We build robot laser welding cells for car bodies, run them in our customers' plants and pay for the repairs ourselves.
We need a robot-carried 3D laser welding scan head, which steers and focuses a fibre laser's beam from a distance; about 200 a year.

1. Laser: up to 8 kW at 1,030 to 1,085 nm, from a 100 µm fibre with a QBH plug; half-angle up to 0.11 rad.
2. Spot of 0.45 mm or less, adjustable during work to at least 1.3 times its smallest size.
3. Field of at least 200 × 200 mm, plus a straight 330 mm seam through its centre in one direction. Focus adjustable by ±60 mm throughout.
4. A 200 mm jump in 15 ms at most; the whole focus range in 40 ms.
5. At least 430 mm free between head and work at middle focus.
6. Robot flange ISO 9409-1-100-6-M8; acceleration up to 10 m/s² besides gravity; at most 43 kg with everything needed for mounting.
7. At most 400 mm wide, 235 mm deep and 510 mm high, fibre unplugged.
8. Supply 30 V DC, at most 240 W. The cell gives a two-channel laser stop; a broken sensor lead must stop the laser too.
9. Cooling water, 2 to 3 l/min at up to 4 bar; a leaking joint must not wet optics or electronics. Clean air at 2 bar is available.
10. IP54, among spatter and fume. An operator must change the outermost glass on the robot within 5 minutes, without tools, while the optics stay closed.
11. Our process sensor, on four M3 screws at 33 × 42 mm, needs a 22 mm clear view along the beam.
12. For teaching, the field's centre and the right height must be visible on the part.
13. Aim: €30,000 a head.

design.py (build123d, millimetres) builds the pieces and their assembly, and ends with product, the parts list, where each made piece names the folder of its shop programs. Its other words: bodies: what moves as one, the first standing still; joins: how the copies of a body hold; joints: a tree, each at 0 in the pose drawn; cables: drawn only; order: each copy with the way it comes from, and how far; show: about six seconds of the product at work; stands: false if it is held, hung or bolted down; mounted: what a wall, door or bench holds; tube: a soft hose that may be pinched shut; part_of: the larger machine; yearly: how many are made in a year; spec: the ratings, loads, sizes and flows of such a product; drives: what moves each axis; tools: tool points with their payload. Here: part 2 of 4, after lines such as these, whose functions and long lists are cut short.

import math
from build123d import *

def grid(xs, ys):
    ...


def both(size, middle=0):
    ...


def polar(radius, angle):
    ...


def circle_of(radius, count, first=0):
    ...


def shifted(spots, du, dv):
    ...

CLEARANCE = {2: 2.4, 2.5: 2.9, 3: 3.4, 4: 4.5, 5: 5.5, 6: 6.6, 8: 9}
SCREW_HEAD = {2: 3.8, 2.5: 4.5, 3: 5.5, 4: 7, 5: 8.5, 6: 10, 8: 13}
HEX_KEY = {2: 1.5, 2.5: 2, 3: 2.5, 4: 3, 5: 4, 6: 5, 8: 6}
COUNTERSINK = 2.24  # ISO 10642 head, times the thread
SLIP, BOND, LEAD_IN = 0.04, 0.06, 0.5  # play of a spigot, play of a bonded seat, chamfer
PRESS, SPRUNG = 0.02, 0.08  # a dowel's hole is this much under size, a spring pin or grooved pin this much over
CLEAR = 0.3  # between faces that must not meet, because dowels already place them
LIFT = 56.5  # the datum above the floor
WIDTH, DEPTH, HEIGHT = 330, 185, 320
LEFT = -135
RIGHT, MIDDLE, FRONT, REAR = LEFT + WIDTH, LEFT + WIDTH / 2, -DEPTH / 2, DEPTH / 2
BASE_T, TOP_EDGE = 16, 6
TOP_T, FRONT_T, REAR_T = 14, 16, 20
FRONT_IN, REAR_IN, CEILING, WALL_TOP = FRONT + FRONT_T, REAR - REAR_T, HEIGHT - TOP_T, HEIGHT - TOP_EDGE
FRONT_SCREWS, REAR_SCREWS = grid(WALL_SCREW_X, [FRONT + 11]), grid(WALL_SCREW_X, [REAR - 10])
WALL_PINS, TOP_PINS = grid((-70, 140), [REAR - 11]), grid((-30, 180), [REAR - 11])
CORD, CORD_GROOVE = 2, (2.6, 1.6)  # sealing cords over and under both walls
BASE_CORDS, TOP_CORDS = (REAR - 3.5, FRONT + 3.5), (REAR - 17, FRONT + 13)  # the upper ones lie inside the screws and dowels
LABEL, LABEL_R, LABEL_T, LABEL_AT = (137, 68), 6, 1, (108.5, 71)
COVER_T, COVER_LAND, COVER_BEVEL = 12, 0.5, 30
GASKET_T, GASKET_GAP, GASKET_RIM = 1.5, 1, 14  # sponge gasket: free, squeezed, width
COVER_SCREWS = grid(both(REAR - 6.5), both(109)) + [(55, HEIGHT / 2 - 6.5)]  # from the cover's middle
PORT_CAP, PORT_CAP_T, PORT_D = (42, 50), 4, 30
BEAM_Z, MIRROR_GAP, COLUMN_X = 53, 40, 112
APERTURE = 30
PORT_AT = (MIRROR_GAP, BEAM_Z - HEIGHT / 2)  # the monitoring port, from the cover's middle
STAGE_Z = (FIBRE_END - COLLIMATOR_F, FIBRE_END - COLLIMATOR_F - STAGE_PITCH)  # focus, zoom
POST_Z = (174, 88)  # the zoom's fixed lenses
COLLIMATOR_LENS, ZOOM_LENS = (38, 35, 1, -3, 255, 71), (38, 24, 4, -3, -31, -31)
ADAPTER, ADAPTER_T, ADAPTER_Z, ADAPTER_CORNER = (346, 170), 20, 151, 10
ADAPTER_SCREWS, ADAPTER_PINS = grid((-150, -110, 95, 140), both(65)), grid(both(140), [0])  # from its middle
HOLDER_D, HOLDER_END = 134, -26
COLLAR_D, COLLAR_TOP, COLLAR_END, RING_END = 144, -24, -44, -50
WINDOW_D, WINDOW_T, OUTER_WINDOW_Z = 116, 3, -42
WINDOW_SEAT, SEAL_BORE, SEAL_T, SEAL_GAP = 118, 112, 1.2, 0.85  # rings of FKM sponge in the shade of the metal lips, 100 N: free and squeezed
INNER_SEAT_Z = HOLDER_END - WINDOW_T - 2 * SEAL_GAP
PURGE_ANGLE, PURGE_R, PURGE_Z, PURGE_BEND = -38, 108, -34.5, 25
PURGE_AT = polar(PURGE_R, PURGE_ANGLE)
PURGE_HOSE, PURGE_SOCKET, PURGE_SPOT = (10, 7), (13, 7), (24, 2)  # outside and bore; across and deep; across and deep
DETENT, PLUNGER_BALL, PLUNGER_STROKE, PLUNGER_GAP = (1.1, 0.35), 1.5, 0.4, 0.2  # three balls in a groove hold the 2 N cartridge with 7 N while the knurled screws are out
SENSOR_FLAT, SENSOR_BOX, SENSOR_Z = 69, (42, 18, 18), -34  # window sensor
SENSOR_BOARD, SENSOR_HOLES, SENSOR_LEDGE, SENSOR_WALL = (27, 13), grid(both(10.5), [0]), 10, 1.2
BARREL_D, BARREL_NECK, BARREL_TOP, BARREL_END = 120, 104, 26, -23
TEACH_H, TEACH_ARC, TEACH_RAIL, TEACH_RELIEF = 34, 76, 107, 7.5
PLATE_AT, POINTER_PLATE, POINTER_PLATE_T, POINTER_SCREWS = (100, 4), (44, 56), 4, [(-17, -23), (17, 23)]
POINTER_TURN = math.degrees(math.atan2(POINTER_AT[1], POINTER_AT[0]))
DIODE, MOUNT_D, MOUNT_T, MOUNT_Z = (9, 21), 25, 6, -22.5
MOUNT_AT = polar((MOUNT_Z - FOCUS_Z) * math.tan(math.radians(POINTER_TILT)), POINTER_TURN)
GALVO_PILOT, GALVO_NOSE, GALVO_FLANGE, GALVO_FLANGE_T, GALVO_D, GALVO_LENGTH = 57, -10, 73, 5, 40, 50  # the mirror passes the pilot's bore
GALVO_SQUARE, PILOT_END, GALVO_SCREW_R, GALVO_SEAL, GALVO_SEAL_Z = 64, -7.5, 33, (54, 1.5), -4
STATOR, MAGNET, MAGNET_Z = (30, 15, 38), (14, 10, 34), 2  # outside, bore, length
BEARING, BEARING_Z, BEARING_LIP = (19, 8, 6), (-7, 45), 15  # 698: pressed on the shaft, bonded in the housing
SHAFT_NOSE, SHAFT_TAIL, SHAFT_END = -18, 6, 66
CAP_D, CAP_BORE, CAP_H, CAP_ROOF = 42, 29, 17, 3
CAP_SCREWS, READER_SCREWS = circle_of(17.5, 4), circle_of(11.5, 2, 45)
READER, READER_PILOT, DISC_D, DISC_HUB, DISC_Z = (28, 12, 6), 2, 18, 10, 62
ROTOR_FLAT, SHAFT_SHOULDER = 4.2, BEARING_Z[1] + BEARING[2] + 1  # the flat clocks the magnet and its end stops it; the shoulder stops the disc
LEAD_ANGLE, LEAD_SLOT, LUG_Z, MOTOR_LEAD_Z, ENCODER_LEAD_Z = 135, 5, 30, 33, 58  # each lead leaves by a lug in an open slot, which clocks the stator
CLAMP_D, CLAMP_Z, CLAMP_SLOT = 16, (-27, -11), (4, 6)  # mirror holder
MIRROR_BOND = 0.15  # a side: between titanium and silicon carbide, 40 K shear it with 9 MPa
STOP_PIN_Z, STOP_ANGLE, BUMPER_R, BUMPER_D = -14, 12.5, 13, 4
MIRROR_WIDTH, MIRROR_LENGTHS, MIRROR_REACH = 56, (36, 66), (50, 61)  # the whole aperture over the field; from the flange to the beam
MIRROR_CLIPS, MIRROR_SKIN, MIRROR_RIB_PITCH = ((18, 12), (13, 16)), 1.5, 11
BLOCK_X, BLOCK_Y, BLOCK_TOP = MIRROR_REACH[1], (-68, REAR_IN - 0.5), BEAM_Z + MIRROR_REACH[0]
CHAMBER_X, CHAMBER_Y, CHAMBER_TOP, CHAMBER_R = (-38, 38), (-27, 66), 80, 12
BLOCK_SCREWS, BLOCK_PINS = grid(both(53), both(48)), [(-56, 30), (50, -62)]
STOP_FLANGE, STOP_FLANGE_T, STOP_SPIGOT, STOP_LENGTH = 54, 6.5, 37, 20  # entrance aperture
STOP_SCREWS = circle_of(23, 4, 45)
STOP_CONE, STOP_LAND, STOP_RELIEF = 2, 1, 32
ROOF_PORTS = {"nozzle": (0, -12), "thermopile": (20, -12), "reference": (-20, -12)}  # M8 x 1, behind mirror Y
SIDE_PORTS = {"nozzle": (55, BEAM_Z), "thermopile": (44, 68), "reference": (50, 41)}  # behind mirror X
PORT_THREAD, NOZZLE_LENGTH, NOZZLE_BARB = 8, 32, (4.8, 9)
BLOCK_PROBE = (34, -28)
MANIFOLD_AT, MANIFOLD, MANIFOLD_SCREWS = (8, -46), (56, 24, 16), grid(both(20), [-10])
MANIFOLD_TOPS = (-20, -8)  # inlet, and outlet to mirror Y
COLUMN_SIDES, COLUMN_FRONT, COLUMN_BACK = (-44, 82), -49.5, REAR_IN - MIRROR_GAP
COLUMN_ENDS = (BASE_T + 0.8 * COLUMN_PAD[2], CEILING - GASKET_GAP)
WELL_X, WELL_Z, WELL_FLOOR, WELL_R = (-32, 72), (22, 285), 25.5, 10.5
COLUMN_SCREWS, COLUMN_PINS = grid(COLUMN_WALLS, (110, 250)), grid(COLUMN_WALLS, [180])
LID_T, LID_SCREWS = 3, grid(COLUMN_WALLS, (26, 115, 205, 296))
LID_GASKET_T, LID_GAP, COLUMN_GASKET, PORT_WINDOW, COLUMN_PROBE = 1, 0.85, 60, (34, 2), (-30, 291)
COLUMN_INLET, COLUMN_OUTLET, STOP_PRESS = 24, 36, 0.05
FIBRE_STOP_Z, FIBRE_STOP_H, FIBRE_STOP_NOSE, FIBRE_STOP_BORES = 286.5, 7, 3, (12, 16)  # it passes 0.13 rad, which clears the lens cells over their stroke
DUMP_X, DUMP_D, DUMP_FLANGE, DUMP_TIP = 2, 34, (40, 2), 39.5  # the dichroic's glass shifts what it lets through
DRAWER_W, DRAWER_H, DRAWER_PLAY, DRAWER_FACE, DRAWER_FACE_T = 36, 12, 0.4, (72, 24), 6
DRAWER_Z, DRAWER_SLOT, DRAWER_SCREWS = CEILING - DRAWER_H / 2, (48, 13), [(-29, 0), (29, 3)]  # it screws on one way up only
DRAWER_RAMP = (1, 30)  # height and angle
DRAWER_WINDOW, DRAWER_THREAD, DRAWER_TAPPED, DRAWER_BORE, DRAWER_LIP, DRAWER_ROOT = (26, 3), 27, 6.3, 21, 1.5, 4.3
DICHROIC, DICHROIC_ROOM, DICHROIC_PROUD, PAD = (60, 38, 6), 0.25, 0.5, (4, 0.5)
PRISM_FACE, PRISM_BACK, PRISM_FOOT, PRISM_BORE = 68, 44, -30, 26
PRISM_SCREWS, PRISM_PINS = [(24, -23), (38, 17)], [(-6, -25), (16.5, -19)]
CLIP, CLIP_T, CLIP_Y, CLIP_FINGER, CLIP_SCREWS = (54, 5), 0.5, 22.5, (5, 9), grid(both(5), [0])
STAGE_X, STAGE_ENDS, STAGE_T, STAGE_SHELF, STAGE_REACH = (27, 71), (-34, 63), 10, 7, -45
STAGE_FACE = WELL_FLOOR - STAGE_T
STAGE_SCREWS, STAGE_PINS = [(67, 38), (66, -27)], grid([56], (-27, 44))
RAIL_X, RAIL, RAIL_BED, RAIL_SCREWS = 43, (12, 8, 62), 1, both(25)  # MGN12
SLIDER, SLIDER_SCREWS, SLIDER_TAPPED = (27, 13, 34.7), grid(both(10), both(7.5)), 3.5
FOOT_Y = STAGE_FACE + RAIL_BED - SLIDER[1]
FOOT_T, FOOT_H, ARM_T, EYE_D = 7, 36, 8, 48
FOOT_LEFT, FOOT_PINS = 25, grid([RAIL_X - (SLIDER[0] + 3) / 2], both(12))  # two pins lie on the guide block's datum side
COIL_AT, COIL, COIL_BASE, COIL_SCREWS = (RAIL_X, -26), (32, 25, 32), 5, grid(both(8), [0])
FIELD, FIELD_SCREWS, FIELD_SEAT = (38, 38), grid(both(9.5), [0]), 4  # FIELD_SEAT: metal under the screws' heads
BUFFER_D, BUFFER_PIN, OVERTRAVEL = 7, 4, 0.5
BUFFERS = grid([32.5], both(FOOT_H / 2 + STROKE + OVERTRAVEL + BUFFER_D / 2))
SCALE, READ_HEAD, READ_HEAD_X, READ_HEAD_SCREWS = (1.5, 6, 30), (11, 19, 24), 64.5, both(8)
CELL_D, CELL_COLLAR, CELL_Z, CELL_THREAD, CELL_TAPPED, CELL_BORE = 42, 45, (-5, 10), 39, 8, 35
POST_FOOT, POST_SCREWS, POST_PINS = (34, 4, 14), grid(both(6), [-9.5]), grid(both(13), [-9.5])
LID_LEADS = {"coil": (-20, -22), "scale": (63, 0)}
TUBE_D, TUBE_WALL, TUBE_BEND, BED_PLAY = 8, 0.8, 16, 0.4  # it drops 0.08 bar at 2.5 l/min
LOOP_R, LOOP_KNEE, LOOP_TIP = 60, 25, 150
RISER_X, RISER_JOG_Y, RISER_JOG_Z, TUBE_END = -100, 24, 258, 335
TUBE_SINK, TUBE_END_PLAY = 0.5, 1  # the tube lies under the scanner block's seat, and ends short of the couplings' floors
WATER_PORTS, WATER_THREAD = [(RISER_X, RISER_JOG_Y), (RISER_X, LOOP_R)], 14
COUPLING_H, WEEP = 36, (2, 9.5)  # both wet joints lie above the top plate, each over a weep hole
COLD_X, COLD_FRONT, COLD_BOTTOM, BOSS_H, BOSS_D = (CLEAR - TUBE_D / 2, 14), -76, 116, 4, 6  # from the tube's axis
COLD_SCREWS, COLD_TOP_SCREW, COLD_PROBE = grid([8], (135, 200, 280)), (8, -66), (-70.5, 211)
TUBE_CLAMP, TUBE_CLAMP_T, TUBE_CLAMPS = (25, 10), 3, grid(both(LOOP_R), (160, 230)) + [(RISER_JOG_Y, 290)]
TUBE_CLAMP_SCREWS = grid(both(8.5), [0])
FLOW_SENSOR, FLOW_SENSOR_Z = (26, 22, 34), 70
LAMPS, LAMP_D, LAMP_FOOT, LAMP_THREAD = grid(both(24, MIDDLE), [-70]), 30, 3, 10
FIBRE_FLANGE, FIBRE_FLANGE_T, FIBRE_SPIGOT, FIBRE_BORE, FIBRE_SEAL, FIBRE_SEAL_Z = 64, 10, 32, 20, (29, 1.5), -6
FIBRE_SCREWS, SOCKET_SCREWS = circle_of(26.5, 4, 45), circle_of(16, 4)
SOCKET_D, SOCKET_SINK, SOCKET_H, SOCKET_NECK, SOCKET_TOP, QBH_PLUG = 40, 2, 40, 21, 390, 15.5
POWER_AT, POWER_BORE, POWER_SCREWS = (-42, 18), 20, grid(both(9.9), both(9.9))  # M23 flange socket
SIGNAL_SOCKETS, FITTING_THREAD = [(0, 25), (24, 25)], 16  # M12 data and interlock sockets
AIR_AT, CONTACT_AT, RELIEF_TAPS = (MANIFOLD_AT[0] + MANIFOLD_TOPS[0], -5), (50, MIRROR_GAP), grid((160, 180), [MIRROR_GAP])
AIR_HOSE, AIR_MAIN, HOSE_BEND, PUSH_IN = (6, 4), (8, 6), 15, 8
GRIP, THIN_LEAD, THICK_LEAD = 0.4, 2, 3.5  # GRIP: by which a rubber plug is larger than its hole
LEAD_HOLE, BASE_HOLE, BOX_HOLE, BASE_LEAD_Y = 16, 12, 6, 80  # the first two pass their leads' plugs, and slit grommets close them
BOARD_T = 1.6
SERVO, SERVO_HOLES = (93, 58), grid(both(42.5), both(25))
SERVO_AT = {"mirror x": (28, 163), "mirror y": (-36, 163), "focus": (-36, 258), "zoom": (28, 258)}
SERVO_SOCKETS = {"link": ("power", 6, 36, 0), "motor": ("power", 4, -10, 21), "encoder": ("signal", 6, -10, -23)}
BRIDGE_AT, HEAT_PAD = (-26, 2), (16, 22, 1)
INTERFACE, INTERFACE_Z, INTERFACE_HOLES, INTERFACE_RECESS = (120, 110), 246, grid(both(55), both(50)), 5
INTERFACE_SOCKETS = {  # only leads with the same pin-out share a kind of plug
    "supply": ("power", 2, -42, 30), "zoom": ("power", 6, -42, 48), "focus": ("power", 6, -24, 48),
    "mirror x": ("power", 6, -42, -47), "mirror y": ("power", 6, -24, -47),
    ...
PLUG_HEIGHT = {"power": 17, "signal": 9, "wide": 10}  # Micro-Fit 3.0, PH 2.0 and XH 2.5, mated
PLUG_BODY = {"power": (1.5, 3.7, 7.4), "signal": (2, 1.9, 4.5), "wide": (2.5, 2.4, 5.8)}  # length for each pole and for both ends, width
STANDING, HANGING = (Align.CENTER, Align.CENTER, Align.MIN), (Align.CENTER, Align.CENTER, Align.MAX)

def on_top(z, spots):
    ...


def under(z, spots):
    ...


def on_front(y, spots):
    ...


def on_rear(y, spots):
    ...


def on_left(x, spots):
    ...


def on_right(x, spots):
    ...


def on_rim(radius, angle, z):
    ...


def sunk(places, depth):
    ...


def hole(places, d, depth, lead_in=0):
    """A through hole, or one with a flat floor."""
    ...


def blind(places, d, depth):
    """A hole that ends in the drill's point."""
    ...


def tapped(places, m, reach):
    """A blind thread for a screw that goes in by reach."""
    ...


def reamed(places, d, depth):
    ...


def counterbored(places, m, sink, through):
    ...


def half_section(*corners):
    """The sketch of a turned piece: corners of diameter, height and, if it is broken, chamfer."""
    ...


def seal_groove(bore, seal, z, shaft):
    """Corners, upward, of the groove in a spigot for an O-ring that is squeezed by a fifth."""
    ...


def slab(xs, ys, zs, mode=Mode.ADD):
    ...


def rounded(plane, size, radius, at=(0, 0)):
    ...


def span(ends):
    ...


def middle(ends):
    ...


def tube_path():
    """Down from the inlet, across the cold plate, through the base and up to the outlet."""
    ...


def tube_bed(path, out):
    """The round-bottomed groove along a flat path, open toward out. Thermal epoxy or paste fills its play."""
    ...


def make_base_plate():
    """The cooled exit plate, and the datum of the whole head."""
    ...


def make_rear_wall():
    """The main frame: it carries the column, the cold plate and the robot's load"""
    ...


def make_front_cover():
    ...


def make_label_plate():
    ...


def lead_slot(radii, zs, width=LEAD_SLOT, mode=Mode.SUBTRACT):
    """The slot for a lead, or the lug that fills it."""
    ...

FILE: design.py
def make_galvo_cap():
    with BuildPart() as cap:
        revolve(half_section((CAP_BORE, 0, 0.3), (CAP_D, 0, 0.3), (CAP_D, CAP_H, LEAD_IN), (0, CAP_H), (0, CAP_H - CAP_ROOF), (CAP_BORE, CAP_H - CAP_ROOF)), Axis.Z)
        counterbored(on_top(CAP_H, CAP_SCREWS), 2.5, 3, CAP_H)
        lead_slot((0, CAP_D), (0, READER[2]))
    return cap.part


def make_mirror_holder():
    low, high = CLAMP_Z
    with BuildPart() as holder:
        revolve(half_section((0, low), (CLAMP_D, low, 1), (CLAMP_D, high, LEAD_IN), (BEARING[1], high, 0.3), (BEARING[1], SHAFT_NOSE - 0.5), (0, SHAFT_NOSE - 0.5)), Axis.Z)
        slab(both(CLAMP_D), both(CLAMP_SLOT[0] / 2), (low, low + CLAMP_SLOT[1]), Mode.SUBTRACT)
        hole(on_rim(CLAMP_D / 2, 90, STOP_PIN_Z), 2.1, CLAMP_D)
        hole(on_rim(CLAMP_D / 2, 0, STOP_PIN_Z), 3, CLAMP_D / 2)
    return holder.part


def make_scan_mirror(k):
    """Silicon carbide: its face lies on the axis and looks toward -y; behind it a spine and ribs, above it the foot."""
    length, (across, along) = MIRROR_LENGTHS[k], MIRROR_CLIPS[k]
    half, end = MIRROR_WIDTH / 2, length / 2
    back = Plane.XZ.offset(-MIRROR_SKIN)
    corners = [(half, along - end), (half, end - along), (half - across, end)]
    outline = [(half - across, -end), *corners, *[(-x, z) for x, z in corners[::-1]], (across - half, -end)]
    with BuildPart() as glass:
        with BuildSketch(Plane.XZ):
            Polygon(*outline, align=None)
        extrude(amount=-MIRROR_SKIN)
        with BuildSketch(back):
            for side in (-1, 1):
                with Locations(*[(side * half / 2, end - 12 - MIRROR_RIB_PITCH * n) for n in range(int(length / MIRROR_RIB_PITCH) - 1)]):
                    Rectangle(half - 2, 1.2, rotation=-25 * side)
            Polygon(*outline, align=None, mode=Mode.INTERSECT)
        extrude(amount=-2)
        with BuildSketch(back):
            Polygon((-5, end), (-1.5, 3 - end), (1.5, 3 - end), (5, end), align=None)
        extrude(amount=-3.5)
        slab(both(7), both(CLAMP_SLOT[0] / 2 - MIRROR_BOND), (end, MIRROR_REACH[k] + CLAMP_Z[0] + CLAMP_SLOT[1]))
    return glass.part


# ================================================================ scanner block
def make_scanner_block():
    """The mirror chamber, open toward the objective, with both galvanometer bores. Its underside is z = 0."""
    top, beam, roof = BLOCK_TOP - BASE_T, BEAM_Z - BASE_T, BLOCK_TOP - CHAMBER_TOP
    left_wall = BLOCK_X + CHAMBER_X[0]
    with BuildPart() as block:
        extrude(rounded(Plane.XY, (2 * BLOCK_X, span(BLOCK_Y)), 2, (0, middle(BLOCK_Y))), amount=top)
        extrude(rounded(Plane.XY, (span(CHAMBER_X), span(CHAMBER_Y)), CHAMBER_R, (0, middle(CHAMBER_Y))), amount=top - roof, mode=Mode.SUBTRACT)
        hole(under(0, [(0, 0)]), BARREL_NECK + 1, BARREL_TOP + 1 - BASE_T)
        hole(on_top(top, [(0, MIRROR_GAP)]), GALVO_PILOT, roof + 1, 1)
        hole(on_left(-BLOCK_X, [(0, beam)]), GALVO_PILOT, left_wall + CHAMBER_R, 1)
        hole(on_right(BLOCK_X, [(MIRROR_GAP, beam)]), STOP_SPIGOT, left_wall + CHAMBER_R, LEAD_IN)
        galvo_screws = circle_of(GALVO_SCREW_R, 4, 45)
        tapped(on_top(top, shifted(galvo_screws, 0, MIRROR_GAP)) + on_left(-BLOCK_X, shifted(galvo_screws, 0, beam)), 3, 7)
        tapped(on_right(BLOCK_X, shifted(STOP_SCREWS, MIRROR_GAP, beam)), 3, 7)
        hole(on_top(top, ROOF_PORTS.values()), PORT_THREAD, roof)
        hole(on_left(-BLOCK_X, shifted(SIDE_PORTS.values(), 0, -BASE_T)), PORT_THREAD, left_wall + CHAMBER_R)
        tapped(on_top(top, [BLOCK_PROBE] + shifted(MANIFOLD_SCREWS, *MANIFOLD_AT)), 4, 9)
        tapped(under(0, BLOCK_SCREWS), 6, 11)
        reamed(under(0, BLOCK_PINS), 5, 9)
    return block.part


APERTURE_PROBE = on_rim(STOP_FLANGE / 2, 90, STOP_FLANGE_T / 2)


def make_aperture():
    """Its black face trims the beam and sheds that heat into the cooled block. What it reflects goes back to the column's black walls."""
    edge = STOP_FLANGE_T - STOP_CONE
    with BuildPart() as stop:
        revolve(half_section((STOP_RELIEF, -STOP_LENGTH), (STOP_SPIGOT - SLIP, -STOP_LENGTH, LEAD_IN), (STOP_SPIGOT - SLIP, 0), (STOP_FLANGE, 0, 0.3),
                             (STOP_FLANGE, STOP_FLANGE_T, LEAD_IN), (COLUMN_OUTLET + 1, STOP_FLANGE_T), (APERTURE, edge), (APERTURE, edge - STOP_LAND)), Axis.Z)
        counterbored(on_top(STOP_FLANGE_T, STOP_SCREWS), 3, 3.5, STOP_FLANGE_T)
        tapped(APERTURE_PROBE, 3, 4.5)
    return stop.part


NOZZLE_HEAD, NOZZLE_FLATS, NOZZLE_THREAD, NOZZLE_BORE, NOZZLE_MOUTH = (12, 4), 10, 12, 2.5, 3.5


def make_air_nozzle():
    barb, top = NOZZLE_BARB[0], NOZZLE_HEAD[1] + NOZZLE_BARB[1]
    with BuildPart() as nozzle:
        revolve(half_section((NOZZLE_BORE, -NOZZLE_LENGTH), (6, -NOZZLE_LENGTH, 1), (6, -NOZZLE_THREAD), (PORT_THREAD, -NOZZLE_THREAD, 0.6), (PORT_THREAD, -2), (6.5, -2), (6.5, 0),
                             (NOZZLE_HEAD[0], 0), (*NOZZLE_HEAD, LEAD_IN), (AIR_HOSE[1] + 0.2, NOZZLE_HEAD[1]), (AIR_HOSE[1] + 0.2, top - 4), (barb, top - 4), (AIR_HOSE[1], top), (NOZZLE_BORE, top)), Axis.Z)
        blind(under(-NOZZLE_LENGTH, [(0, 0)]), NOZZLE_MOUTH, NOZZLE_LENGTH - 2)  # the wider mouth calms the jet
        for side in (-1, 1):  # spanner flats
            slab((side * NOZZLE_FLATS / 2, side * NOZZLE_FLATS), both(NOZZLE_FLATS), (0, NOZZLE_HEAD[1]), Mode.SUBTRACT)
    return nozzle.part


# ================================================================ collimator column
def at_heights(spots, heights):
    return [(x, z + height) for height in heights for x, z in spots]


def make_collimator_housing():
    left, right = COLUMN_SIDES
    floor = COLUMN_BACK - WELL_FLOOR
    with BuildPart() as housing:
        slab(COLUMN_SIDES, (COLUMN_FRONT, COLUMN_BACK), COLUMN_ENDS)
        well = rounded(Plane.XZ.offset(-WELL_FLOOR), (span(WELL_X), span(WELL_Z)), WELL_R, (middle(WELL_X), middle(WELL_Z)))
        extrude(well, amount=WELL_FLOOR - COLUMN_FRONT, mode=Mode.SUBTRACT)
        channel = rounded(Plane.XY.offset(CEILING), (DRAWER_W, 2 * DRAWER_W), 6, (0, DRAWER_W / 2))
        extrude(channel, amount=-DRAWER_H, mode=Mode.SUBTRACT)
        hole(on_top(CEILING, [(0, 0)]), COLUMN_INLET, CEILING - FIBRE_STOP_Z)
        hole(on_top(CEILING, [(0, 0)]), COLUMN_INLET - 4, CEILING - WELL_Z[1])
        hole(under(COLUMN_ENDS[0], [(DUMP_X, 0)]), *DUMP_FLANGE)
        hole(under(COLUMN_ENDS[0], [(DUMP_X, 0)]), DUMP_D, WELL_Z[0] - COLUMN_ENDS[0])
        tapped(on_left(left, [COLUMN_PROBE]), 4, 7)
        hole(on_left(left, [(0, BEAM_Z)]), COLUMN_OUTLET, WELL_X[0] - left)
        hole(on_right(right, [(0, BEAM_Z)]), PORT_D, right - WELL_X[1])
        hole(on_right(right, [(0, BEAM_Z)]), *PORT_WINDOW)
        tapped(on_front(COLUMN_FRONT, LID_SCREWS), 3, 7)
        tapped(on_rear(COLUMN_BACK, COLUMN_SCREWS), 5, 10.5)
        reamed(on_rear(COLUMN_BACK, COLUMN_PINS), 5, 9)
        seats = at_heights(STAGE_SCREWS, STAGE_Z) + shifted(PRISM_SCREWS, 0, BEAM_Z)
        hole(on_rear(COLUMN_BACK, seats), 4, floor)
        hole(on_rear(COLUMN_BACK, at_heights(POST_SCREWS, POST_Z)), 3, floor)
        pins = at_heights(STAGE_PINS, STAGE_Z) + at_heights(POST_PINS, POST_Z) + shifted(PRISM_PINS, 0, BEAM_Z)
        hole(on_rear(COLUMN_BACK, pins), 3 - PRESS, floor)
    return housing.part


LID_HOLES = at_heights(LID_LEADS.values(), STAGE_Z)


def lid_outline():
    with BuildSketch() as outline:
        with Locations((middle(COLUMN_SIDES), middle(COLUMN_ENDS))):
            RectangleRounded(span(COLUMN_SIDES), span(COLUMN_ENDS) - 0.4, 2)
        with Locations(*LID_SCREWS):
            Circle(CLEARANCE[3] / 2, mode=Mode.SUBTRACT)
    return outline.sketch


def make_collimator_lid():
    outline = lid_outline()
    with BuildPart() as lid:
        extrude(outline, amount=LID_T)
        hole(on_top(LID_T, LID_HOLES), LEAD_HOLE, LID_T)
    return lid.part


def make_lid_gasket():
    outline = lid_outline()
    with BuildPart() as gasket:
        extrude(outline, amount=LID_GASKET_T)
        extrude(rounded(Plane.XY, (span(WELL_X), span(WELL_Z)), WELL_R, (middle(WELL_X), middle(WELL_Z))), amount=LID_GASKET_T, mode=Mode.SUBTRACT)
    return gasket.part


def make_column_gasket():
    """Sponge between the column and the top plate, round the drawer's channel."""
    with BuildPart() as gasket:
        with BuildSketch():
            with Locations((0, COLUMN_BACK - COLUMN_GASKET / 2)):
                RectangleRounded(COLUMN_GASKET, COLUMN_GASKET, 1)
            with Locations((0, DRAWER_W / 2)):
                RectangleRounded(DRAWER_W + 1, 2 * DRAWER_W + 1, 6, mode=Mode.SUBTRACT)
        extrude(amount=GASKET_T)
    return gasket.part


def make_fibre_stop():
    """Its black nose takes the fringe of the fibre's cone before the lenses, and sheds that heat into the column."""
    (edge, relief), d = FIBRE_STOP_BORES, COLUMN_INLET + STOP_PRESS
    with BuildPart() as stop:
        revolve(half_section((relief, 0), (d, 0, 0.3), (d, FIBRE_STOP_H - FIBRE_STOP_NOSE), (edge + 1, FIBRE_STOP_H), (edge, FIBRE_STOP_H), (edge, FIBRE_STOP_H - 0.5)), Axis.Z)
    return stop.part


def make_beam_dump():
    """A black cone under the dichroic, for what that lets through. Its foot lies on the pad over the water tube."""
    (flange, thickness), d, floor = DUMP_FLANGE, DUMP_D + STOP_PRESS, WELL_Z[0] - COLUMN_ENDS[0]
    cone, tip = DUMP_D - 1, DUMP_TIP - COLUMN_ENDS[0]
    with BuildPart() as dump:
        revolve(half_section((0, 0), (flange - 0.2, 0, 0.3), (flange - 0.2, thickness), (d, thickness), (d, floor, 0.3), (cone, floor), (cone, tip - (cone - 1) / 2), (1, tip), (0, tip)), Axis.Z)
    return dump.part


DICHROIC_FACE = Rot(0, -45, 0)  # its z looks up and left


def make_dichroic_mount():
    """A prism with the mirror's pocket in its slant, bored through for the process light and for the beam dump."""
    sunk_face = Plane(DICHROIC_FACE).offset(-DICHROIC_PROUD)
    low, high = (sunk_face.from_local_coords((u, 0)) for u in both(PRISM_FACE / 2))
    with BuildPart() as prism:
        with BuildSketch(Plane.XZ):
            Polygon((low.X, low.Z), (low.X, PRISM_FOOT), (PRISM_BACK, PRISM_FOOT), (PRISM_BACK, high.Z), (high.X, high.Z), align=None)
        extrude(amount=WELL_FLOOR, both=True)
        pocket = rounded(sunk_face, (DICHROIC[0] + 2 * DICHROIC_ROOM, DICHROIC[1] + 2 * DICHROIC_ROOM), 3.2)
        extrude(pocket, amount=DICHROIC_PROUD - DICHROIC[2] - PAD[1], mode=Mode.SUBTRACT)
        hole(on_right(PRISM_BACK, [(0, 0)]), PRISM_BORE, PRISM_FACE)
        hole(under(PRISM_FOOT, [(DUMP_X, 0)]), DUMP_D, PRISM_FACE)
        tapped([sunk_face.location * Pos(u, y) for y in both(CLIP_Y) for u, _ in CLIP_SCREWS], 2, 5 - CLIP_T)
        counterbored(on_front(-WELL_FLOOR, PRISM_SCREWS), 4, 12, 2 * WELL_FLOOR)
        reamed(on_rear(WELL_FLOOR, PRISM_PINS), 3, 6)
    return prism.part


def make_dichroic_clip():
    """A leaf spring, screwed in its middle, whose two fingers press the mirror onto its pads, each with 2.4 N."""
    with BuildPart() as clip:
        with BuildSketch() as outline:
            Rectangle(*CLIP)
            with Locations(*grid(both((CLIP[0] - CLIP_FINGER[0]) / 2), [CLIP[1] / 2])):
                Rectangle(*CLIP_FINGER, align=(Align.CENTER, Align.MAX))
            fillet(outline.vertices(), 1)
            with Locations(*CLIP_SCREWS):
                Circle(CLEARANCE[2] / 2, mode=Mode.SUBTRACT)
        extrude(amount=CLIP_T)
    return clip.part


DRAWER_OUT = REAR + GASKET_GAP - MIRROR_GAP  # where the drawer's face plate begins
DRAWER_GLASS_Z = DRAWER_LIP - DRAWER_H / 2 + DRAWER_PLAY / 2


def make_window_drawer():
    width, height = DRAWER_W - DRAWER_PLAY, DRAWER_H - DRAWER_PLAY
    ends = (-DRAWER_W / 2, DRAWER_OUT + DRAWER_FACE_T)  # its nose meets the channel's end, which sets the gasket's squeeze
    with BuildPart() as drawer:
        with BuildSketch() as tongue:
            with Locations((0, middle(ends))):
                RectangleRounded(width, span(ends), 6)
            with Locations((0, DRAWER_OUT + DRAWER_FACE_T / 2)):
                Rectangle(DRAWER_FACE[0], DRAWER_FACE_T)
            fillet([v for v in tongue.vertices() if abs(v.Y - DRAWER_OUT) < 0.01 and abs(v.X) < width], DRAWER_ROOT)
        extrude(amount=height / 2, both=True)
        slab(both(DRAWER_FACE[0] / 2), (DRAWER_OUT, ends[1]), both(DRAWER_FACE[1] / 2))
        with BuildSketch(Plane.YZ):  # ramps at its nose lift it into the channel
            for side in (-1, 1):
                Polygon((ends[0], side * height / 2), (ends[0], side * (height / 2 - DRAWER_RAMP[0])), (ends[0] + DRAWER_RAMP[0] / math.tan(math.radians(DRAWER_RAMP[1])), side * height / 2), align=None)
        extrude(amount=width, both=True, mode=Mode.SUBTRACT)
        mouth = on_top(height / 2, [(0, 0)])
        hole(mouth, DRAWER_BORE, height)
        hole(mouth, DRAWER_WINDOW[0], height - DRAWER_LIP)
        hole(mouth, DRAWER_THREAD, DRAWER_TAPPED)
        hole(on_rear(ends[1], DRAWER_SCREWS), CLEARANCE[4], DRAWER_FACE_T)
    return drawer.part


def make_drawer_gasket():
    with BuildPart() as gasket:
        with BuildSketch():
            RectangleRounded(*DRAWER_FACE, 1)
            RectangleRounded(DRAWER_SLOT[0] - 2, DRAWER_H + 2, 1, mode=Mode.SUBTRACT)
            with Locations(*DRAWER_SCREWS):
                Circle(CLEARANCE[4] / 2, mode=Mode.SUBTRACT)
        extrude(amount=GASKET_T)
    return gasket.part


def make_fibre_flange():
    spigot = FIBRE_SPIGOT - SLIP
    with BuildPart() as flange:
        revolve(half_section((FIBRE_BORE, 1 - TOP_T), (spigot, 1 - TOP_T, LEAD_IN), *seal_groove(FIBRE_SPIGOT, FIBRE_SEAL, FIBRE_SEAL_Z, spigot), (spigot, 0), (FIBRE_FLANGE, 0, 0.3),
                             (FIBRE_FLANGE, FIBRE_FLANGE_T, LEAD_IN), (SOCKET_D, FIBRE_FLANGE_T, 0.3), (SOCKET_D, FIBRE_FLANGE_T - SOCKET_SINK), (FIBRE_BORE, FIBRE_FLANGE_T - SOCKET_SINK)), Axis.Z)
        counterbored(on_top(FIBRE_FLANGE_T, FIBRE_SCREWS), 4, 5, FIBRE_FLANGE_T)
        tapped(on_top(FIBRE_FLANGE_T - SOCKET_SINK, SOCKET_SCREWS), 3, 4.5)
    return flange.part


# ================================================================ lens stages
SHELF_Z = STAGE_ENDS[1] - STAGE_SHELF  # the magnet hangs clear of the coil's base while the upper buffer gives


def make_stage_bracket():
    with BuildPart() as bracket:
        slab(STAGE_X, (STAGE_FACE, WELL_FLOOR), STAGE_ENDS)
        slab(STAGE_X, (STAGE_REACH, WELL_FLOOR), (SHELF_Z, STAGE_ENDS[1]))
        bed = rounded(Plane.XZ.offset(-STAGE_FACE), (RAIL[0] + CLEAR, 2 * RAIL[2]), 3, (RAIL_X + CLEAR / 2, 4 - RAIL[2] / 2))  # its left flank is the rail's datum edge
        extrude(bed, amount=-RAIL_BED, mode=Mode.SUBTRACT)
        hole(on_rear(WELL_FLOOR, grid([RAIL_X], RAIL_SCREWS)), 3, STAGE_T)
        hole(on_rear(WELL_FLOOR, BUFFERS), BUFFER_PIN, STAGE_T)
        hole(on_rear(WELL_FLOOR, grid([READ_HEAD_X], READ_HEAD_SCREWS)), 2.5, STAGE_T)
        hole(on_rear(WELL_FLOOR, STAGE_SCREWS), CLEARANCE[4], STAGE_T)
        reamed(on_rear(WELL_FLOOR, STAGE_PINS), 3, 6)
        counterbored(on_top(STAGE_ENDS[1], shifted(FIELD_SCREWS, *COIL_AT)), 4, STAGE_SHELF - FIELD_SEAT, STAGE_SHELF)
        hole(on_top(STAGE_ENDS[1], [COIL_AT]), 3 - PRESS, STAGE_SHELF)  # a pin centres the magnet
    return bracket.part


def make_lens_carriage():
    sides = both(SLIDER[0] / 2, RAIL_X)
    with BuildPart() as carriage:
        with BuildSketch() as arm:
            Circle(EYE_D / 2)
            with Locations(COIL_AT):
                Circle(SLIDER[0] / 2)
            Polygon((0, FOOT_Y), (0, COIL_AT[1] / 2), (sides[0], COIL_AT[1]), (sides[1], COIL_AT[1]), (sides[1], FOOT_Y), align=None)
            fillet([v for v in arm.vertices() if 0 < v.X < sides[0] + 0.1], 4.5)
        extrude(amount=ARM_T / 2, both=True)
        slab((FOOT_LEFT, sides[1]), (FOOT_Y - FOOT_T, FOOT_Y), both(FOOT_H / 2))
        hole(on_rear(FOOT_Y, FOOT_PINS), 3 - PRESS, FOOT_T)
        hole(on_top(ARM_T / 2, [COIL_AT]), 3 - PRESS, ARM_T)  # a pin centres the coil
        hole(on_top(ARM_T / 2, [(0, 0)]), CELL_D, ARM_T, 0.3)
        hole(on_top(ARM_T / 2, shifted(COIL_SCREWS, *COIL_AT)), CLEARANCE[3], ARM_T)
        hole(on_rear(FOOT_Y, shifted(SLIDER_SCREWS, RAIL_X, 0)), CLEARANCE[3], FOOT_T)
    return carriage.part


def make_lens_post():
    """It holds one of the zoom's fixed lenses over the floor of the column."""
    width, thickness, drop = POST_FOOT
    with BuildPart() as post:
        with BuildSketch() as eye:
            Circle(EYE_D / 2)
            Rectangle(width, WELL_FLOOR, align=(Align.CENTER, Align.MIN))
            fillet([v for v in eye.vertices() if 1 < v.Y < EYE_D / 2], 4.5)
        extrude(amount=ARM_T / 2, both=True)
        slab(both(width / 2), (WELL_FLOOR - thickness, WELL_FLOOR), (-drop, 0))
        hole(on_top(ARM_T / 2, [(0, 0)]), CELL_D, ARM_T, 0.3)
        hole(on_rear(WELL_FLOOR, POST_SCREWS), CLEARANCE[3], thickness)
        hole(on_rear(WELL_FLOOR, POST_PINS), 3, thickness)
    return post.part


def make_lens_cell():
    low, high = CELL_Z
    d, seat, thread_end = ZOOM_LENS[0], ZOOM_LENS[3], high - CELL_TAPPED
    with BuildPart() as cell:
        revolve(half_section((CELL_BORE, low), (CELL_D - BOND, low, LEAD_IN), (CELL_D - BOND, ARM_T / 2), (CELL_COLLAR, ARM_T / 2), (CELL_COLLAR, high, LEAD_IN),
                             (CELL_THREAD, high), (CELL_THREAD, thread_end), (d, thread_end), (d, seat), (CELL_BORE, seat)), Axis.Z)
    return cell.part


# ================================================================ cooling and boards
def make_cooling_tube():
    path = tube_path()
    with BuildPart() as tube:
        with BuildSketch(Plane(path @ 0, z_dir=path % 0)):
            Circle(TUBE_D / 2)
            Circle(TUBE_D / 2 - TUBE_WALL, mode=Mode.SUBTRACT)
        sweep(path=path)
    return tube.part


def servo_places(x):
    return [Plane((x, y, z), x_dir=(0, 0, 1), z_dir=(1, 0, 0)).location for y, z in SERVO_AT.values()]


COLD_PATHS = [Wire(path.edges()) for path in (
    FilletPolyline((0, RISER_JOG_Y, CEILING + 5), (0, RISER_JOG_Y, RISER_JOG_Z), (0, -LOOP_R, RISER_JOG_Z), (0, -LOOP_R, COLD_BOTTOM - 5), radius=TUBE_BEND),
    Line((0, LOOP_R, COLD_BOTTOM - 5), (0, LOOP_R, CEILING + 5)))]

def make_cold_plate():
    """Clamps press the tube into its left face; the four servo boards stand on bosses on its right face."""
    beds = [tube_bed(path, (-1, 0, 0)) for path in COLD_PATHS]
    boards = servo_places(COLD_X[1])
    posts = [board * Pos(*spot) for board in boards for spot in SERVO_HOLES]
    lines = sorted({round(p.position.Y, 3) for p in posts}), sorted({round(p.position.Z, 3) for p in posts})
    with BuildPart() as plate:
        slab(COLD_X, (COLD_FRONT, REAR_IN), (COLD_BOTTOM, CEILING))
        add(beds, mode=Mode.SUBTRACT)
        with BuildSketch(Plane.YZ.offset(COLD_X[1])):  # neighbouring boards share a boss
            for ys, zs in grid(*[((a, a), (b, c), (d, d)) for a, b, c, d in lines]):
                with Locations((middle(ys), middle(zs))):
                    RectangleRounded(span(ys) + BOSS_D, span(zs) + BOSS_D, 2.5)
        extrude(amount=BOSS_H)
        for board in boards:
            extrude(rounded(Plane(board), HEAT_PAD[:2], 2, BRIDGE_AT), amount=BOSS_H - 0.8 * HEAT_PAD[2])
        tapped(sunk(posts, -BOSS_H), 3, 6.5)
        tapped(on_right(COLD_X[1], [COLD_PROBE]) + on_top(CEILING, [COLD_TOP_SCREW]), 4, 7)
        tapped(on_rear(REAR_IN, COLD_SCREWS), 5, 10.5)
        tapped(on_left(COLD_X[0], [spot for clamp in TUBE_CLAMPS for spot in shifted(TUBE_CLAMP_SCREWS, *clamp)]), 3, 7)
    return plate.part


def make_tube_clamp():
    with BuildPart() as clamp:
        extrude(rounded(Plane.XY, TUBE_CLAMP, 2), amount=TUBE_CLAMP_T)
        hole(on_top(TUBE_CLAMP_T, TUBE_CLAMP_SCREWS), CLEARANCE[3], TUBE_CLAMP_T)
    return clamp.part


def bare_board(size, holes, d):
    with BuildPart() as board:
        with BuildSketch():
            RectangleRounded(*size, 2)
            with Locations(*holes):
                Circle(d / 2, mode=Mode.SUBTRACT)
        extrude(amount=BOARD_T)
    return board.part


def make_servo_board():
    return bare_board(SERVO, SERVO_HOLES, 3.2)


def make_interface_board():
    return bare_board(INTERFACE, INTERFACE_HOLES, 3.2)


def make_sensor_board():
    return bare_board(SENSOR_BOARD, SENSOR_HOLES, 2.2)


# ================================================================ bought parts
def hexagon(across_flats, z0, z1, mode=Mode.ADD):
    with BuildSketch(Plane.XY.offset(z0)) as outline:
        RegularPolygon(across_flats / 2, 6, major_radius=False)
    extrude(outline.sketch, amount=z1 - z0, mode=mode)


def make_turned(*corners):
    with BuildPart() as part:
        revolve(half_section(*corners), Axis.Z)
    return part.part


def make_sleeve(d, bore, length, *edge):
    return make_turned((bore, 0, *edge), (d, 0, *edge), (d, length, *edge), (bore, length, *edge))


def make_cap_screw(m, length):
    with BuildPart() as screw:
        revolve(half_section((0, -length), (m, -length, 0.12 * m), (m, 0), (SCREW_HEAD[m], 0), (SCREW_HEAD[m], m, 0.08 * m), (0, m)), Axis.Z)
        hexagon(HEX_KEY[m], 0.45 * m, m, Mode.SUBTRACT)
    return screw.part


def make_flat_screw(m, length):
    with BuildPart() as screw:
        revolve(half_section((0, -length), (m, -length, 0.1 * m), (m, -(COUNTERSINK - 1) * m / 2), (COUNTERSINK * m, 0), (0, 0)), Axis.Z)
        hexagon(HEX_KEY[m] - 0.5, -0.44 * m, 0, Mode.SUBTRACT)
    return screw.part


def make_set_screw(m, length):
    with BuildPart() as screw:
        revolve(half_section((0, -length), (m, -length, 0.12 * m), (m, 0), (0, 0)), Axis.Z)
        hexagon(m / 2, -0.5 * m, 0, Mode.SUBTRACT)
    return screw.part


def make_ball_plunger():
    with BuildPart() as plunger:
        add(make_set_screw(3, 8))
        with Locations((0, 0, PLUNGER_BALL / 2 - PLUNGER_STROKE - 8)):
            Sphere(PLUNGER_BALL / 2)
    return plunger.part


def make_knurled_screw(length):
    return make_turned((0, -length), (4, -length, 0.4), (4, 0), (8, 0), (8, 3), (16, 3, 0.5), (16, 6.5, 0.5), (0, 6.5))


def make_dowel(d, length):
    return make_turned((0, 0), (d, 0, 0.1 * d), (d, length, 0.1 * d), (0, length))


def make_locating_pin(d, length, diamond=False):
    """Its shank lies below z = 0. Its head has play and a tapered nose; a diamond head bears only along y."""
    head = d - PRESS
    with BuildPart() as pin:
        revolve(half_section((0, -length), (d, -length, 0.1 * d), (d, 0), (head, 0), (head, length - d / 4), (head - d / 5, length), (0, length)), Axis.Z)
        if diamond:
            with BuildSketch():
                Circle(d)
                Polygon((0.35 * d, 0), (0, 0.7 * d), (-0.35 * d, 0), (0, -0.7 * d), align=None, mode=Mode.SUBTRACT)
            extrude(amount=length, mode=Mode.SUBTRACT)
    return pin.part


def make_lifting_plug():
    with BuildPart() as plug:
        revolve(half_section((0, -12), (8, -12, 0.8), (8, 0), (14, 0), (14, 4.4, 1.5), (0, 4.4)), Axis.Z)
        hexagon(5, 1.4, 4.4, Mode.SUBTRACT)
    return plug.part


def make_o_ring(bore, cord):
    with BuildPart() as ring:
        Torus((bore + cord) / 2, cord / 2)
    return ring.part


def make_lens(d, clear, top, bottom, *radii):
    """Fused silica, with flat lands at its rim."""
    r, rim = clear / 2, (d - SLIP) / 2
    crown, belly = (radius and radius - math.copysign(math.sqrt(radius ** 2 - r ** 2), radius) for radius in radii)
    with BuildPart() as lens:
        with BuildSketch(Plane.XZ):
            with BuildLine():
                Polyline((r, top), (rim - 0.3, top), (rim, top - 0.3), (rim, bottom + 0.3), (rim - 0.3, bottom), (r, bottom))
                Line((0, top + crown), (0, bottom - belly))
                for z, sag in ((top, crown), (bottom, -belly)):
                    TangentArc((0, z + sag), (r, z), tangent=(1, 0)) if sag else Line((0, z), (r, z))
            make_face()
        revolve(axis=Axis.Z)
    return lens.part


def make_pane(size, radius, thickness):
    with BuildPart() as pane:
        extrude(rounded(Plane.XY, size, radius), amount=thickness)
    return pane.part


def make_galvo_stator():
    with BuildPart() as stator:
        add(make_sleeve(STATOR[0] - BOND, *STATOR[1:], 0.3))
        lead_slot((STATOR[1] / 2 + 1, GALVO_D / 2), (LUG_Z, STATOR[2] - 1), LEAD_SLOT - BOND, Mode.ADD)
        lead_slot((STATOR[0] / 2 + 0.1, GALVO_D / 2), (LUG_Z, GALVO_LENGTH - 0.1), LEAD_SLOT - BOND, Mode.ADD)
    return stator.part


def make_galvo_rotor():
    """It is magnetised square to the flat in its bore."""
    with BuildPart() as rotor:
        with BuildSketch():
            Circle(MAGNET[0] / 2)
            with BuildSketch(mode=Mode.SUBTRACT):
                Circle(MAGNET[1] / 2)
                split(bisect_by=Plane.XZ.offset(-ROTOR_FLAT - BOND / 2), keep=Keep.TOP)
        extrude(amount=MAGNET[2])
    return rotor.part


def make_encoder_reader():
    d, bore, height = READER
    spigot = BEARING_LIP - SLIP / 2
    with BuildPart() as reader:
        revolve(half_section((bore, -READER_PILOT), (spigot, -READER_PILOT, 0.3), (spigot, 0), (d, 0), (d, height), (bore, height)), Axis.Z)
        counterbored(on_top(height, READER_SCREWS), 2, 2, height)
        lead_slot((d / 2 - 1, CAP_D / 2), (0, height - 0.1), LEAD_SLOT - 0.4, Mode.ADD)
    return reader.part


def make_encoder_disc():
    foot = SHAFT_SHOULDER - DISC_Z
    return make_turned((SHAFT_TAIL, foot), (DISC_HUB, foot), (DISC_HUB, 0), (DISC_D, 0), (DISC_D, 1), (DISC_HUB, 1), (DISC_HUB, 4), (SHAFT_TAIL, 4))


def make_rail():
    with BuildPart() as rail:
        slab(both(RAIL[0] / 2), (-RAIL[1], 0), both(RAIL[2] / 2))
        for side in (-1, 1):  # ball tracks
            slab((side * 5, side * 6), (-6.5, -4.5), both(RAIL[2] / 2), Mode.SUBTRACT)
        counterbored(on_front(-RAIL[1], grid([0], (0, *RAIL_SCREWS))), 3, 4.5, RAIL[1])
    return rail.part


def make_slider():
    ends = both(SLIDER[2] / 2)
    with BuildPart() as slider:
        slab(both(SLIDER[0] / 2), (-SLIDER[1], -3), ends)
        slab(both(RAIL[0] / 2 + 0.05), (-RAIL[1] - 0.05, 0), ends, Mode.SUBTRACT)
        for side in (-1, 1):
            slab((side * 5.05, side * 6.05), (-6.45, -4.55), ends)
        hole(on_front(-SLIDER[1], SLIDER_SCREWS), 3, SLIDER_TAPPED)
    return slider.part


def make_voice_coil():
    with BuildPart() as coil:
        revolve(half_section((0, 0), (COIL[0], 0), (COIL[0], COIL[2]), (COIL[1], COIL[2]), (COIL[1], COIL_BASE), (0, COIL_BASE)), Axis.Z)
        hole(under(0, COIL_SCREWS), 3, COIL_BASE)
        hole(under(0, [(0, 0)]), 3, COIL_BASE - 0.5)
    return coil.part


def make_coil_magnet():
    d, height = FIELD
    with BuildPart() as magnet:
        revolve(half_section((0, 0), (d, 0, LEAD_IN), (d, -height), (COIL[0] + 0.8, -height), (COIL[0] + 0.8, -8), (COIL[1] - 0.8, -8), (COIL[1] - 0.8, -height), (0, -height)), Axis.Z)
        hole(on_top(0, FIELD_SCREWS), 4, 7.5)
        hole(on_top(0, [(0, 0)]), 3, 5)
    return magnet.part


def make_read_head():
    with BuildPart() as head:
        slab(both(READ_HEAD[0] / 2), (-READ_HEAD[1], 0), both(READ_HEAD[2] / 2))
        hole(on_front(-READ_HEAD[1], grid([0], READ_HEAD_SCREWS)), CLEARANCE[2.5], READ_HEAD[1])
    return head.part


def make_fitting(thread, length, flats, height, nose, top, bore=0, inlet=0, outlet=0):
    """A screw-in body: thread below z = 0, hexagon and nose above; inlet and outlet are the sockets of its tubes."""
    with BuildPart() as fitting:
        revolve(half_section((0, -length), (thread, -length, 0.4), (thread, 0), (nose, 0), (nose, top, 0.5), (0, top)), Axis.Z)
        hexagon(flats, 0, height)
        if bore:
            hole(on_top(top, [(0, 0)]), bore, top + length)
        if inlet:
            hole(on_top(top, [(0, 0)]), *inlet)
        if outlet:
            hole(under(-length, [(0, 0)]), *outlet)
    return fitting.part


def make_water_coupling():
    body = make_fitting(WATER_THREAD, 12, 17, 7, 14, COUPLING_H, TUBE_D - 2 * TUBE_WALL, outlet=(TUBE_D, TUBE_END + TUBE_END_PLAY - HEIGHT + 12))
    with BuildPart() as coupling:
        add(body)
        hole(on_rim(WATER_THREAD / 2, 180, WEEP[1]), WEEP[0], WATER_THREAD / 2)
    return coupling.part


def make_purge_bulkhead():
    d, bore = PURGE_HOSE[0], AIR_HOSE[1]
    return make_turned((AIR_HOSE[0], -22), (FITTING_THREAD, -22, 0.5), (FITTING_THREAD, 0), (21, 0), (21, 2, 0.5), (12.5, 2), (12.5, 7, 0.5), (d, 7), (d, -6),
                       (bore, -6), (bore, PUSH_IN - 22), (AIR_HOSE[0], PUSH_IN - 22))


def make_purge_cartridge():
    d, bore, length = PURGE_SOCKET[0] + GRIP, PURGE_HOSE[0] - GRIP, PURGE_SOCKET[1] + 1.5
    return make_turned((5, 0), (d, 0, 0.5), (d, length, 0.3), (bore, length, 0.3), (bore, 1), (5, 1))


def make_lamp():
    with BuildPart() as lamp:
        Cylinder(LAMP_THREAD / 2, TOP_T, align=HANGING)
        Cylinder(LAMP_D / 2, LAMP_FOOT, align=STANDING)
        with Locations((0, 0, LAMP_FOOT)):
            Sphere(LAMP_D / 2, arc_size1=0, align=STANDING)
    return lamp.part


def make_power_socket():
    with BuildPart() as socket:
        extrude(rounded(Plane.XY, (26, 26), 3), amount=3)
        revolve(half_section((0, -TOP_T), (POWER_BORE - 0.2, -TOP_T), (POWER_BORE - 0.2, 0), (21, 0), (21, 12), (23, 12), (23, 24, 0.5), (19, 24), (19, 12), (0, 12)), Axis.Z)
        hole(on_top(3, POWER_SCREWS), 2.7, 3)
        with Locations(*on_top(12, circle_of(5.5, 6))):
            Cylinder(1, 8, align=STANDING)
    return socket.part


SOCKET_Z = HEIGHT + FIBRE_FLANGE_T - SOCKET_SINK


def make_fibre_socket():
    """QBH bayonet socket."""
    top, d = SOCKET_TOP - SOCKET_Z, SOCKET_D - SLIP
    with BuildPart() as socket:
        revolve(half_section((QBH_PLUG, 0), (d, 0, LEAD_IN), (d, SOCKET_H, 1), (SOCKET_NECK, SOCKET_H), (SOCKET_NECK, top, 1), (QBH_PLUG, top, LEAD_IN)), Axis.Z)
        counterbored(on_top(SOCKET_H, SOCKET_SCREWS), 3, 4.5, SOCKET_H)
    return socket.part


def make_manifold():
    """Push-in air distributor: its gallery runs along x, with an outlet at each end."""
    length, width, height = MANIFOLD
    with BuildPart() as manifold:
        extrude(rounded(Plane.XY, (length, width), 2, (0, -4)), amount=height)
        hole(on_left(-length / 2, [(0, 6)]), AIR_HOSE[1], length)
        hole(on_left(-length / 2, [(0, 6)]) + on_right(length / 2, [(0, 6)]), AIR_HOSE[0], 5)
        for x, (d, bore) in zip(MANIFOLD_TOPS, (AIR_MAIN, AIR_HOSE)):
            hole(on_top(height, [(x, 0)]), d, 6)
            hole(on_top(height, [(x, 0)]), AIR_HOSE[1], height - 6)
        hole(on_top(height, MANIFOLD_SCREWS), CLEARANCE[4], height)
    return manifold.part


def make_flow_sensor():
    """It clips over the tube from the right."""
    with BuildPart() as sensor:
        extrude(rounded(Plane.XY, FLOW_SENSOR[:2], 2, (5, 0)), amount=FLOW_SENSOR[2] / 2, both=True)
        Cylinder(TUBE_D / 2, FLOW_SENSOR[2], mode=Mode.SUBTRACT)
        slab((-FLOW_SENSOR[0], 0), both(TUBE_D / 2), both(FLOW_SENSOR[2]), Mode.SUBTRACT)
    return sensor.part


def make_hose(size, bend, *corners):
    with BuildPart() as hose:
        with BuildLine() as path:
            FilletPolyline(*corners, radius=bend)
        with BuildSketch(Plane(path.wire() @ 0, z_dir=path.wire() % 0)):
            Circle(size[0] / 2)
            Circle(size[1] / 2, mode=Mode.SUBTRACT)
        sweep(path=path.wire())
    return hose.part


def make_grommet(d, bore, wall):
    return make_turned((bore, -wall), (d + GRIP, -wall, 0.5), (d + GRIP, 0), (d + 3, 0), (d + 3, 1.5, 0.5), (bore, 1.5))


def make_plug(kind, poles):
    """A keyed header with its plug latched on."""
    (pitch, ends, width), height = PLUG_BODY[kind], PLUG_HEIGHT[kind]
    length = pitch * poles + ends
    with BuildPart() as plug:
        Box(length, width, 0.6 * height, align=STANDING)
        Box(length - 1, width - 1, height, align=STANDING)
        slab(both(1.2), (width / 2 - 0.5, width / 2 + 0.8), (0.35 * height, 0.9 * height))
    return plug.part


# ================================================================ places
HEAD = Pos(0, 0, LIFT)
COLUMN = HEAD * Pos(COLUMN_X, MIRROR_GAP)
STAGES = [COLUMN * Pos(0, 0, z) for z in STAGE_Z]
POSTS = [COLUMN * Pos(0, 0, z) for z in POST_Z]
PRISM = COLUMN * Pos(0, 0, BEAM_Z)
DRAWER = COLUMN * Pos(0, 0, DRAWER_Z)
GALVOS = [HEAD * Pos(0, MIRROR_GAP, BLOCK_TOP) * Rot(0, 0, 45), HEAD * Plane((-BLOCK_X, 0, BEAM_Z), x_dir=(0, -1, -1), z_dir=(-1, 0, 0)).location]
MIRRORS = [galvo * Pos(0, 0, -reach) for galvo, reach in zip(GALVOS, MIRROR_REACH)]
ENTRANCE = HEAD * Plane((BLOCK_X, MIRROR_GAP, BEAM_Z), x_dir=(0, 1, 0), z_dir=(1, 0, 0)).location
RIGHT_SIDE = HEAD * Plane((RIGHT + GASKET_GAP, 0, HEIGHT / 2), x_dir=(0, 1, 0), z_dir=(1, 0, 0)).location
LEFT_SIDE = HEAD * Plane((LEFT - GASKET_GAP, 0, HEIGHT / 2), x_dir=(0, -1, 0), z_dir=(-1, 0, 0)).location
PORT = RIGHT_SIDE * Pos(*PORT_AT, COVER_T)
ROBOT_SIDE = HEAD * Pos(MIDDLE, REAR, ADAPTER_Z)
POINTERS = [HEAD * Pos(side * PLATE_AT[0], PLATE_AT[1], -TEACH_H) * Rot(0, 0, 90 - 90 * side) for side in (1, -1)]
MOUNTS = [HEAD * Pos(side * MOUNT_AT[0], MOUNT_AT[1], MOUNT_Z) * Rot(0, 0, 90 - side * (90 - POINTER_TURN)) for side in (1, -1)]
DIODE_TAIL = MOUNT_T / 2 - 0.5  # along its axis
SENSOR = HEAD * Pos(0, SENSOR_FLAT, SENSOR_Z)
UPRIGHT = Rot(90, 0, 0)  # stands a flat piece up, its top toward the front
SERVOS = dict(zip(SERVO_AT, (HEAD * place for place in servo_places(RISER_X + COLD_X[1] + BOSS_H))))
INTERFACE_PLACE = HEAD * Pos(0, REAR_IN, INTERFACE_Z) * UPRIGHT
CLIPS = [PRISM * DICHROIC_FACE * Rot(0, 0, turn) * Pos(0, CLIP_Y, -DICHROIC_PROUD) for turn in (0, 180)]
DISTRIBUTOR = HEAD * Pos(*MANIFOLD_AT, BLOCK_TOP)
BLOCK_PORTS = {kind: [HEAD * on_left(-BLOCK_X, [SIDE_PORTS[kind]])[0], HEAD * Pos(*ROOF_PORTS[kind], BLOCK_TOP)] for kind in ROOF_PORTS}
PROBES = [HEAD * Pos(*BLOCK_PROBE, BLOCK_TOP), COLUMN * on_left(COLUMN_SIDES[0], [COLUMN_PROBE])[0], HEAD * on_right(RISER_X + COLD_X[1], [COLD_PROBE])[0]]
LID_FACE = COLUMN_FRONT - LID_GAP - LID_T
CLAMPS = [HEAD * Plane((RISER_X - TUBE_D / 2, y, z), x_dir=(0, 1, 0), z_dir=(-1, 0, 0)).location for y, z in TUBE_CLAMPS]
# Of each pair of dowels the second is a diamond pin, whose x lies along the pair: rear wall, scanner block, top plate and column.
BLOCK_PIN_TURN = math.degrees(math.atan2(BLOCK_PINS[1][1] - BLOCK_PINS[0][1], BLOCK_PINS[1][0] - BLOCK_PINS[0][0]))
FRAME_PINS = [[HEAD * Pos(*WALL_PINS[k], BASE_T), HEAD * Pos(*BLOCK_PINS[k], BASE_T) * Rot(0, 0, BLOCK_PIN_TURN), HEAD * Pos(*TOP_PINS[k], WALL_TOP - 3),
               COLUMN * Pos(COLUMN_PINS[k][0], COLUMN_BACK, COLUMN_PINS[k][1]) * UPRIGHT] for k in (0, 1)]
ROBOT_PINS = [ROBOT_SIDE * Pos(x, 0, z) * UPRIGHT.inverse() for x, z in ADAPTER_PINS]
# every socket on a board: its board, what it serves, its kind, its poles and its place
SOCKETS = [(axis, use, kind, poles, board * Pos(x, y, BOARD_T)) for axis, board in SERVOS.items() for use, (kind, poles, x, y) in SERVO_SOCKETS.items()]
SOCKETS += [("interface", use, kind, poles, INTERFACE_PLACE * Pos(x, y, BOARD_T)) for use, (kind, poles, x, y) in INTERFACE_SOCKETS.items()]

GALLERY_Z, GALLERY_Y = BLOCK_TOP + 6, MANIFOLD_AT[1]
NOZZLE_TOP = NOZZLE_HEAD[1]
PURGE_LINE = ((*PURGE_AT, PURGE_SPOT[1] + 6), (*PURGE_AT, PURGE_Z), (*polar(COLLAR_D / 2 - PURGE_SOCKET[1] + 1, PURGE_ANGLE), PURGE_Z))
AIR_LINES = {
    "inlet": ((*AIR_AT, CEILING + PUSH_IN), (*AIR_AT, 215), (AIR_AT[0], GALLERY_Y, 160), (AIR_AT[0], GALLERY_Y, BLOCK_TOP + MANIFOLD[2] - 6)),
    "mirror x": ((MANIFOLD_AT[0] - MANIFOLD[0] / 2 + 5, GALLERY_Y, GALLERY_Z), (-38, GALLERY_Y, GALLERY_Z), (-38, SIDE_PORTS["nozzle"][0], GALLERY_Z),
                 (-90, SIDE_PORTS["nozzle"][0], GALLERY_Z), (-90, *SIDE_PORTS["nozzle"]), (-BLOCK_X - NOZZLE_TOP, *SIDE_PORTS["nozzle"])),
    "mirror y": ((MANIFOLD_AT[0] + MANIFOLD_TOPS[1], GALLERY_Y, BLOCK_TOP + MANIFOLD[2] - 6), (MANIFOLD_AT[0] + MANIFOLD_TOPS[1], GALLERY_Y, 138),
                 (*ROOF_PORTS["nozzle"], 138), (*ROOF_PORTS["nozzle"], BLOCK_TOP + NOZZLE_TOP)),
    "purge": ((MANIFOLD_AT[0] + MANIFOLD[0] / 2 - 5, GALLERY_Y, GALLERY_Z), (55, GALLERY_Y, GALLERY_Z), (*PURGE_AT, GALLERY_Z), (*PURGE_AT, PURGE_SPOT[1] + 22 - PUSH_IN))}


def put(piece, frames, places=(Location(),)):
    """Copies of a piece at each of the places in each of the frames."""
    return [frame * place * piece for frame in (frames if isinstance(frames, list) else [frames]) for place in places]


def plugs(kind, poles):
    return put(make_plug(kind, poles), [place for _, _, k, n, place in SOCKETS if (k, n) == (kind, poles)])


def lifted(z):
    return [Pos(0, 0, z)]


def second_pin(pair):
    """On the column's floor the first pin of a pair is round, and the second a diamond pin whose x lies along the pair."""
    (x0, z0), (x, z) = pair
    return [Plane((x, WELL_FLOOR, z), x_dir=(x - x0, 0, z - z0), z_dir=(0, -1, 0)).location]


if __name__ == "__main__":
    half_squeeze = (SEAL_T - SEAL_GAP) / 2
    seal_levels = (OUTER_WINDOW_Z - SEAL_GAP, OUTER_WINDOW_Z + WINDOW_T, INNER_SEAT_Z, HOLDER_END - SEAL_GAP, BARREL_END - SEAL_GAP)
    windows = lifted(OUTER_WINDOW_Z) + lifted(INNER_SEAT_Z + SEAL_GAP)
    gasket_sink = (GASKET_T + GASKET_GAP) / 2
    cords = grid(BASE_CORDS, [BASE_T - 0.4 * CORD]) + grid(TOP_CORDS, [WALL_TOP + 0.4 * CORD])
    front_screws = under(5, FRONT_SCREWS)
    tie_screw = on_top(HEIGHT - 5, shifted([COLD_TOP_SCREW], RISER_X, 0))
    wall_screws = on_rear(REAR - 5.5, shifted(COLUMN_SCREWS, COLUMN_X, 0) + shifted(COLD_SCREWS, RISER_X, 0))
    cover_screws = [side * Pos(hand * u, v) for side, hand in ((RIGHT_SIDE, 1), (LEFT_SIDE, -1)) for u, v in COVER_SCREWS]
    bearings = [Pos(0, 0, z) for z in BEARING_Z]
    rail_place = [Pos(RAIL_X, STAGE_FACE + RAIL_BED)]
    pinned = ((STAGES, STAGE_PINS), (PRISM, PRISM_PINS), (POSTS, POST_PINS))
    assembly = Compound(children=[
        HEAD * make_base_plate(),  # Base plate-1
        HEAD * Pos(0, REAR_IN) * make_rear_wall(),  # Rear wall-1
        HEAD * Pos(0, FRONT) * make_front_cover(),  # Front cover-1
        HEAD * Pos(LABEL_AT[0], FRONT + LABEL_T, LABEL_AT[1]) * UPRIGHT * make_label_plate(),  # Label plate-1
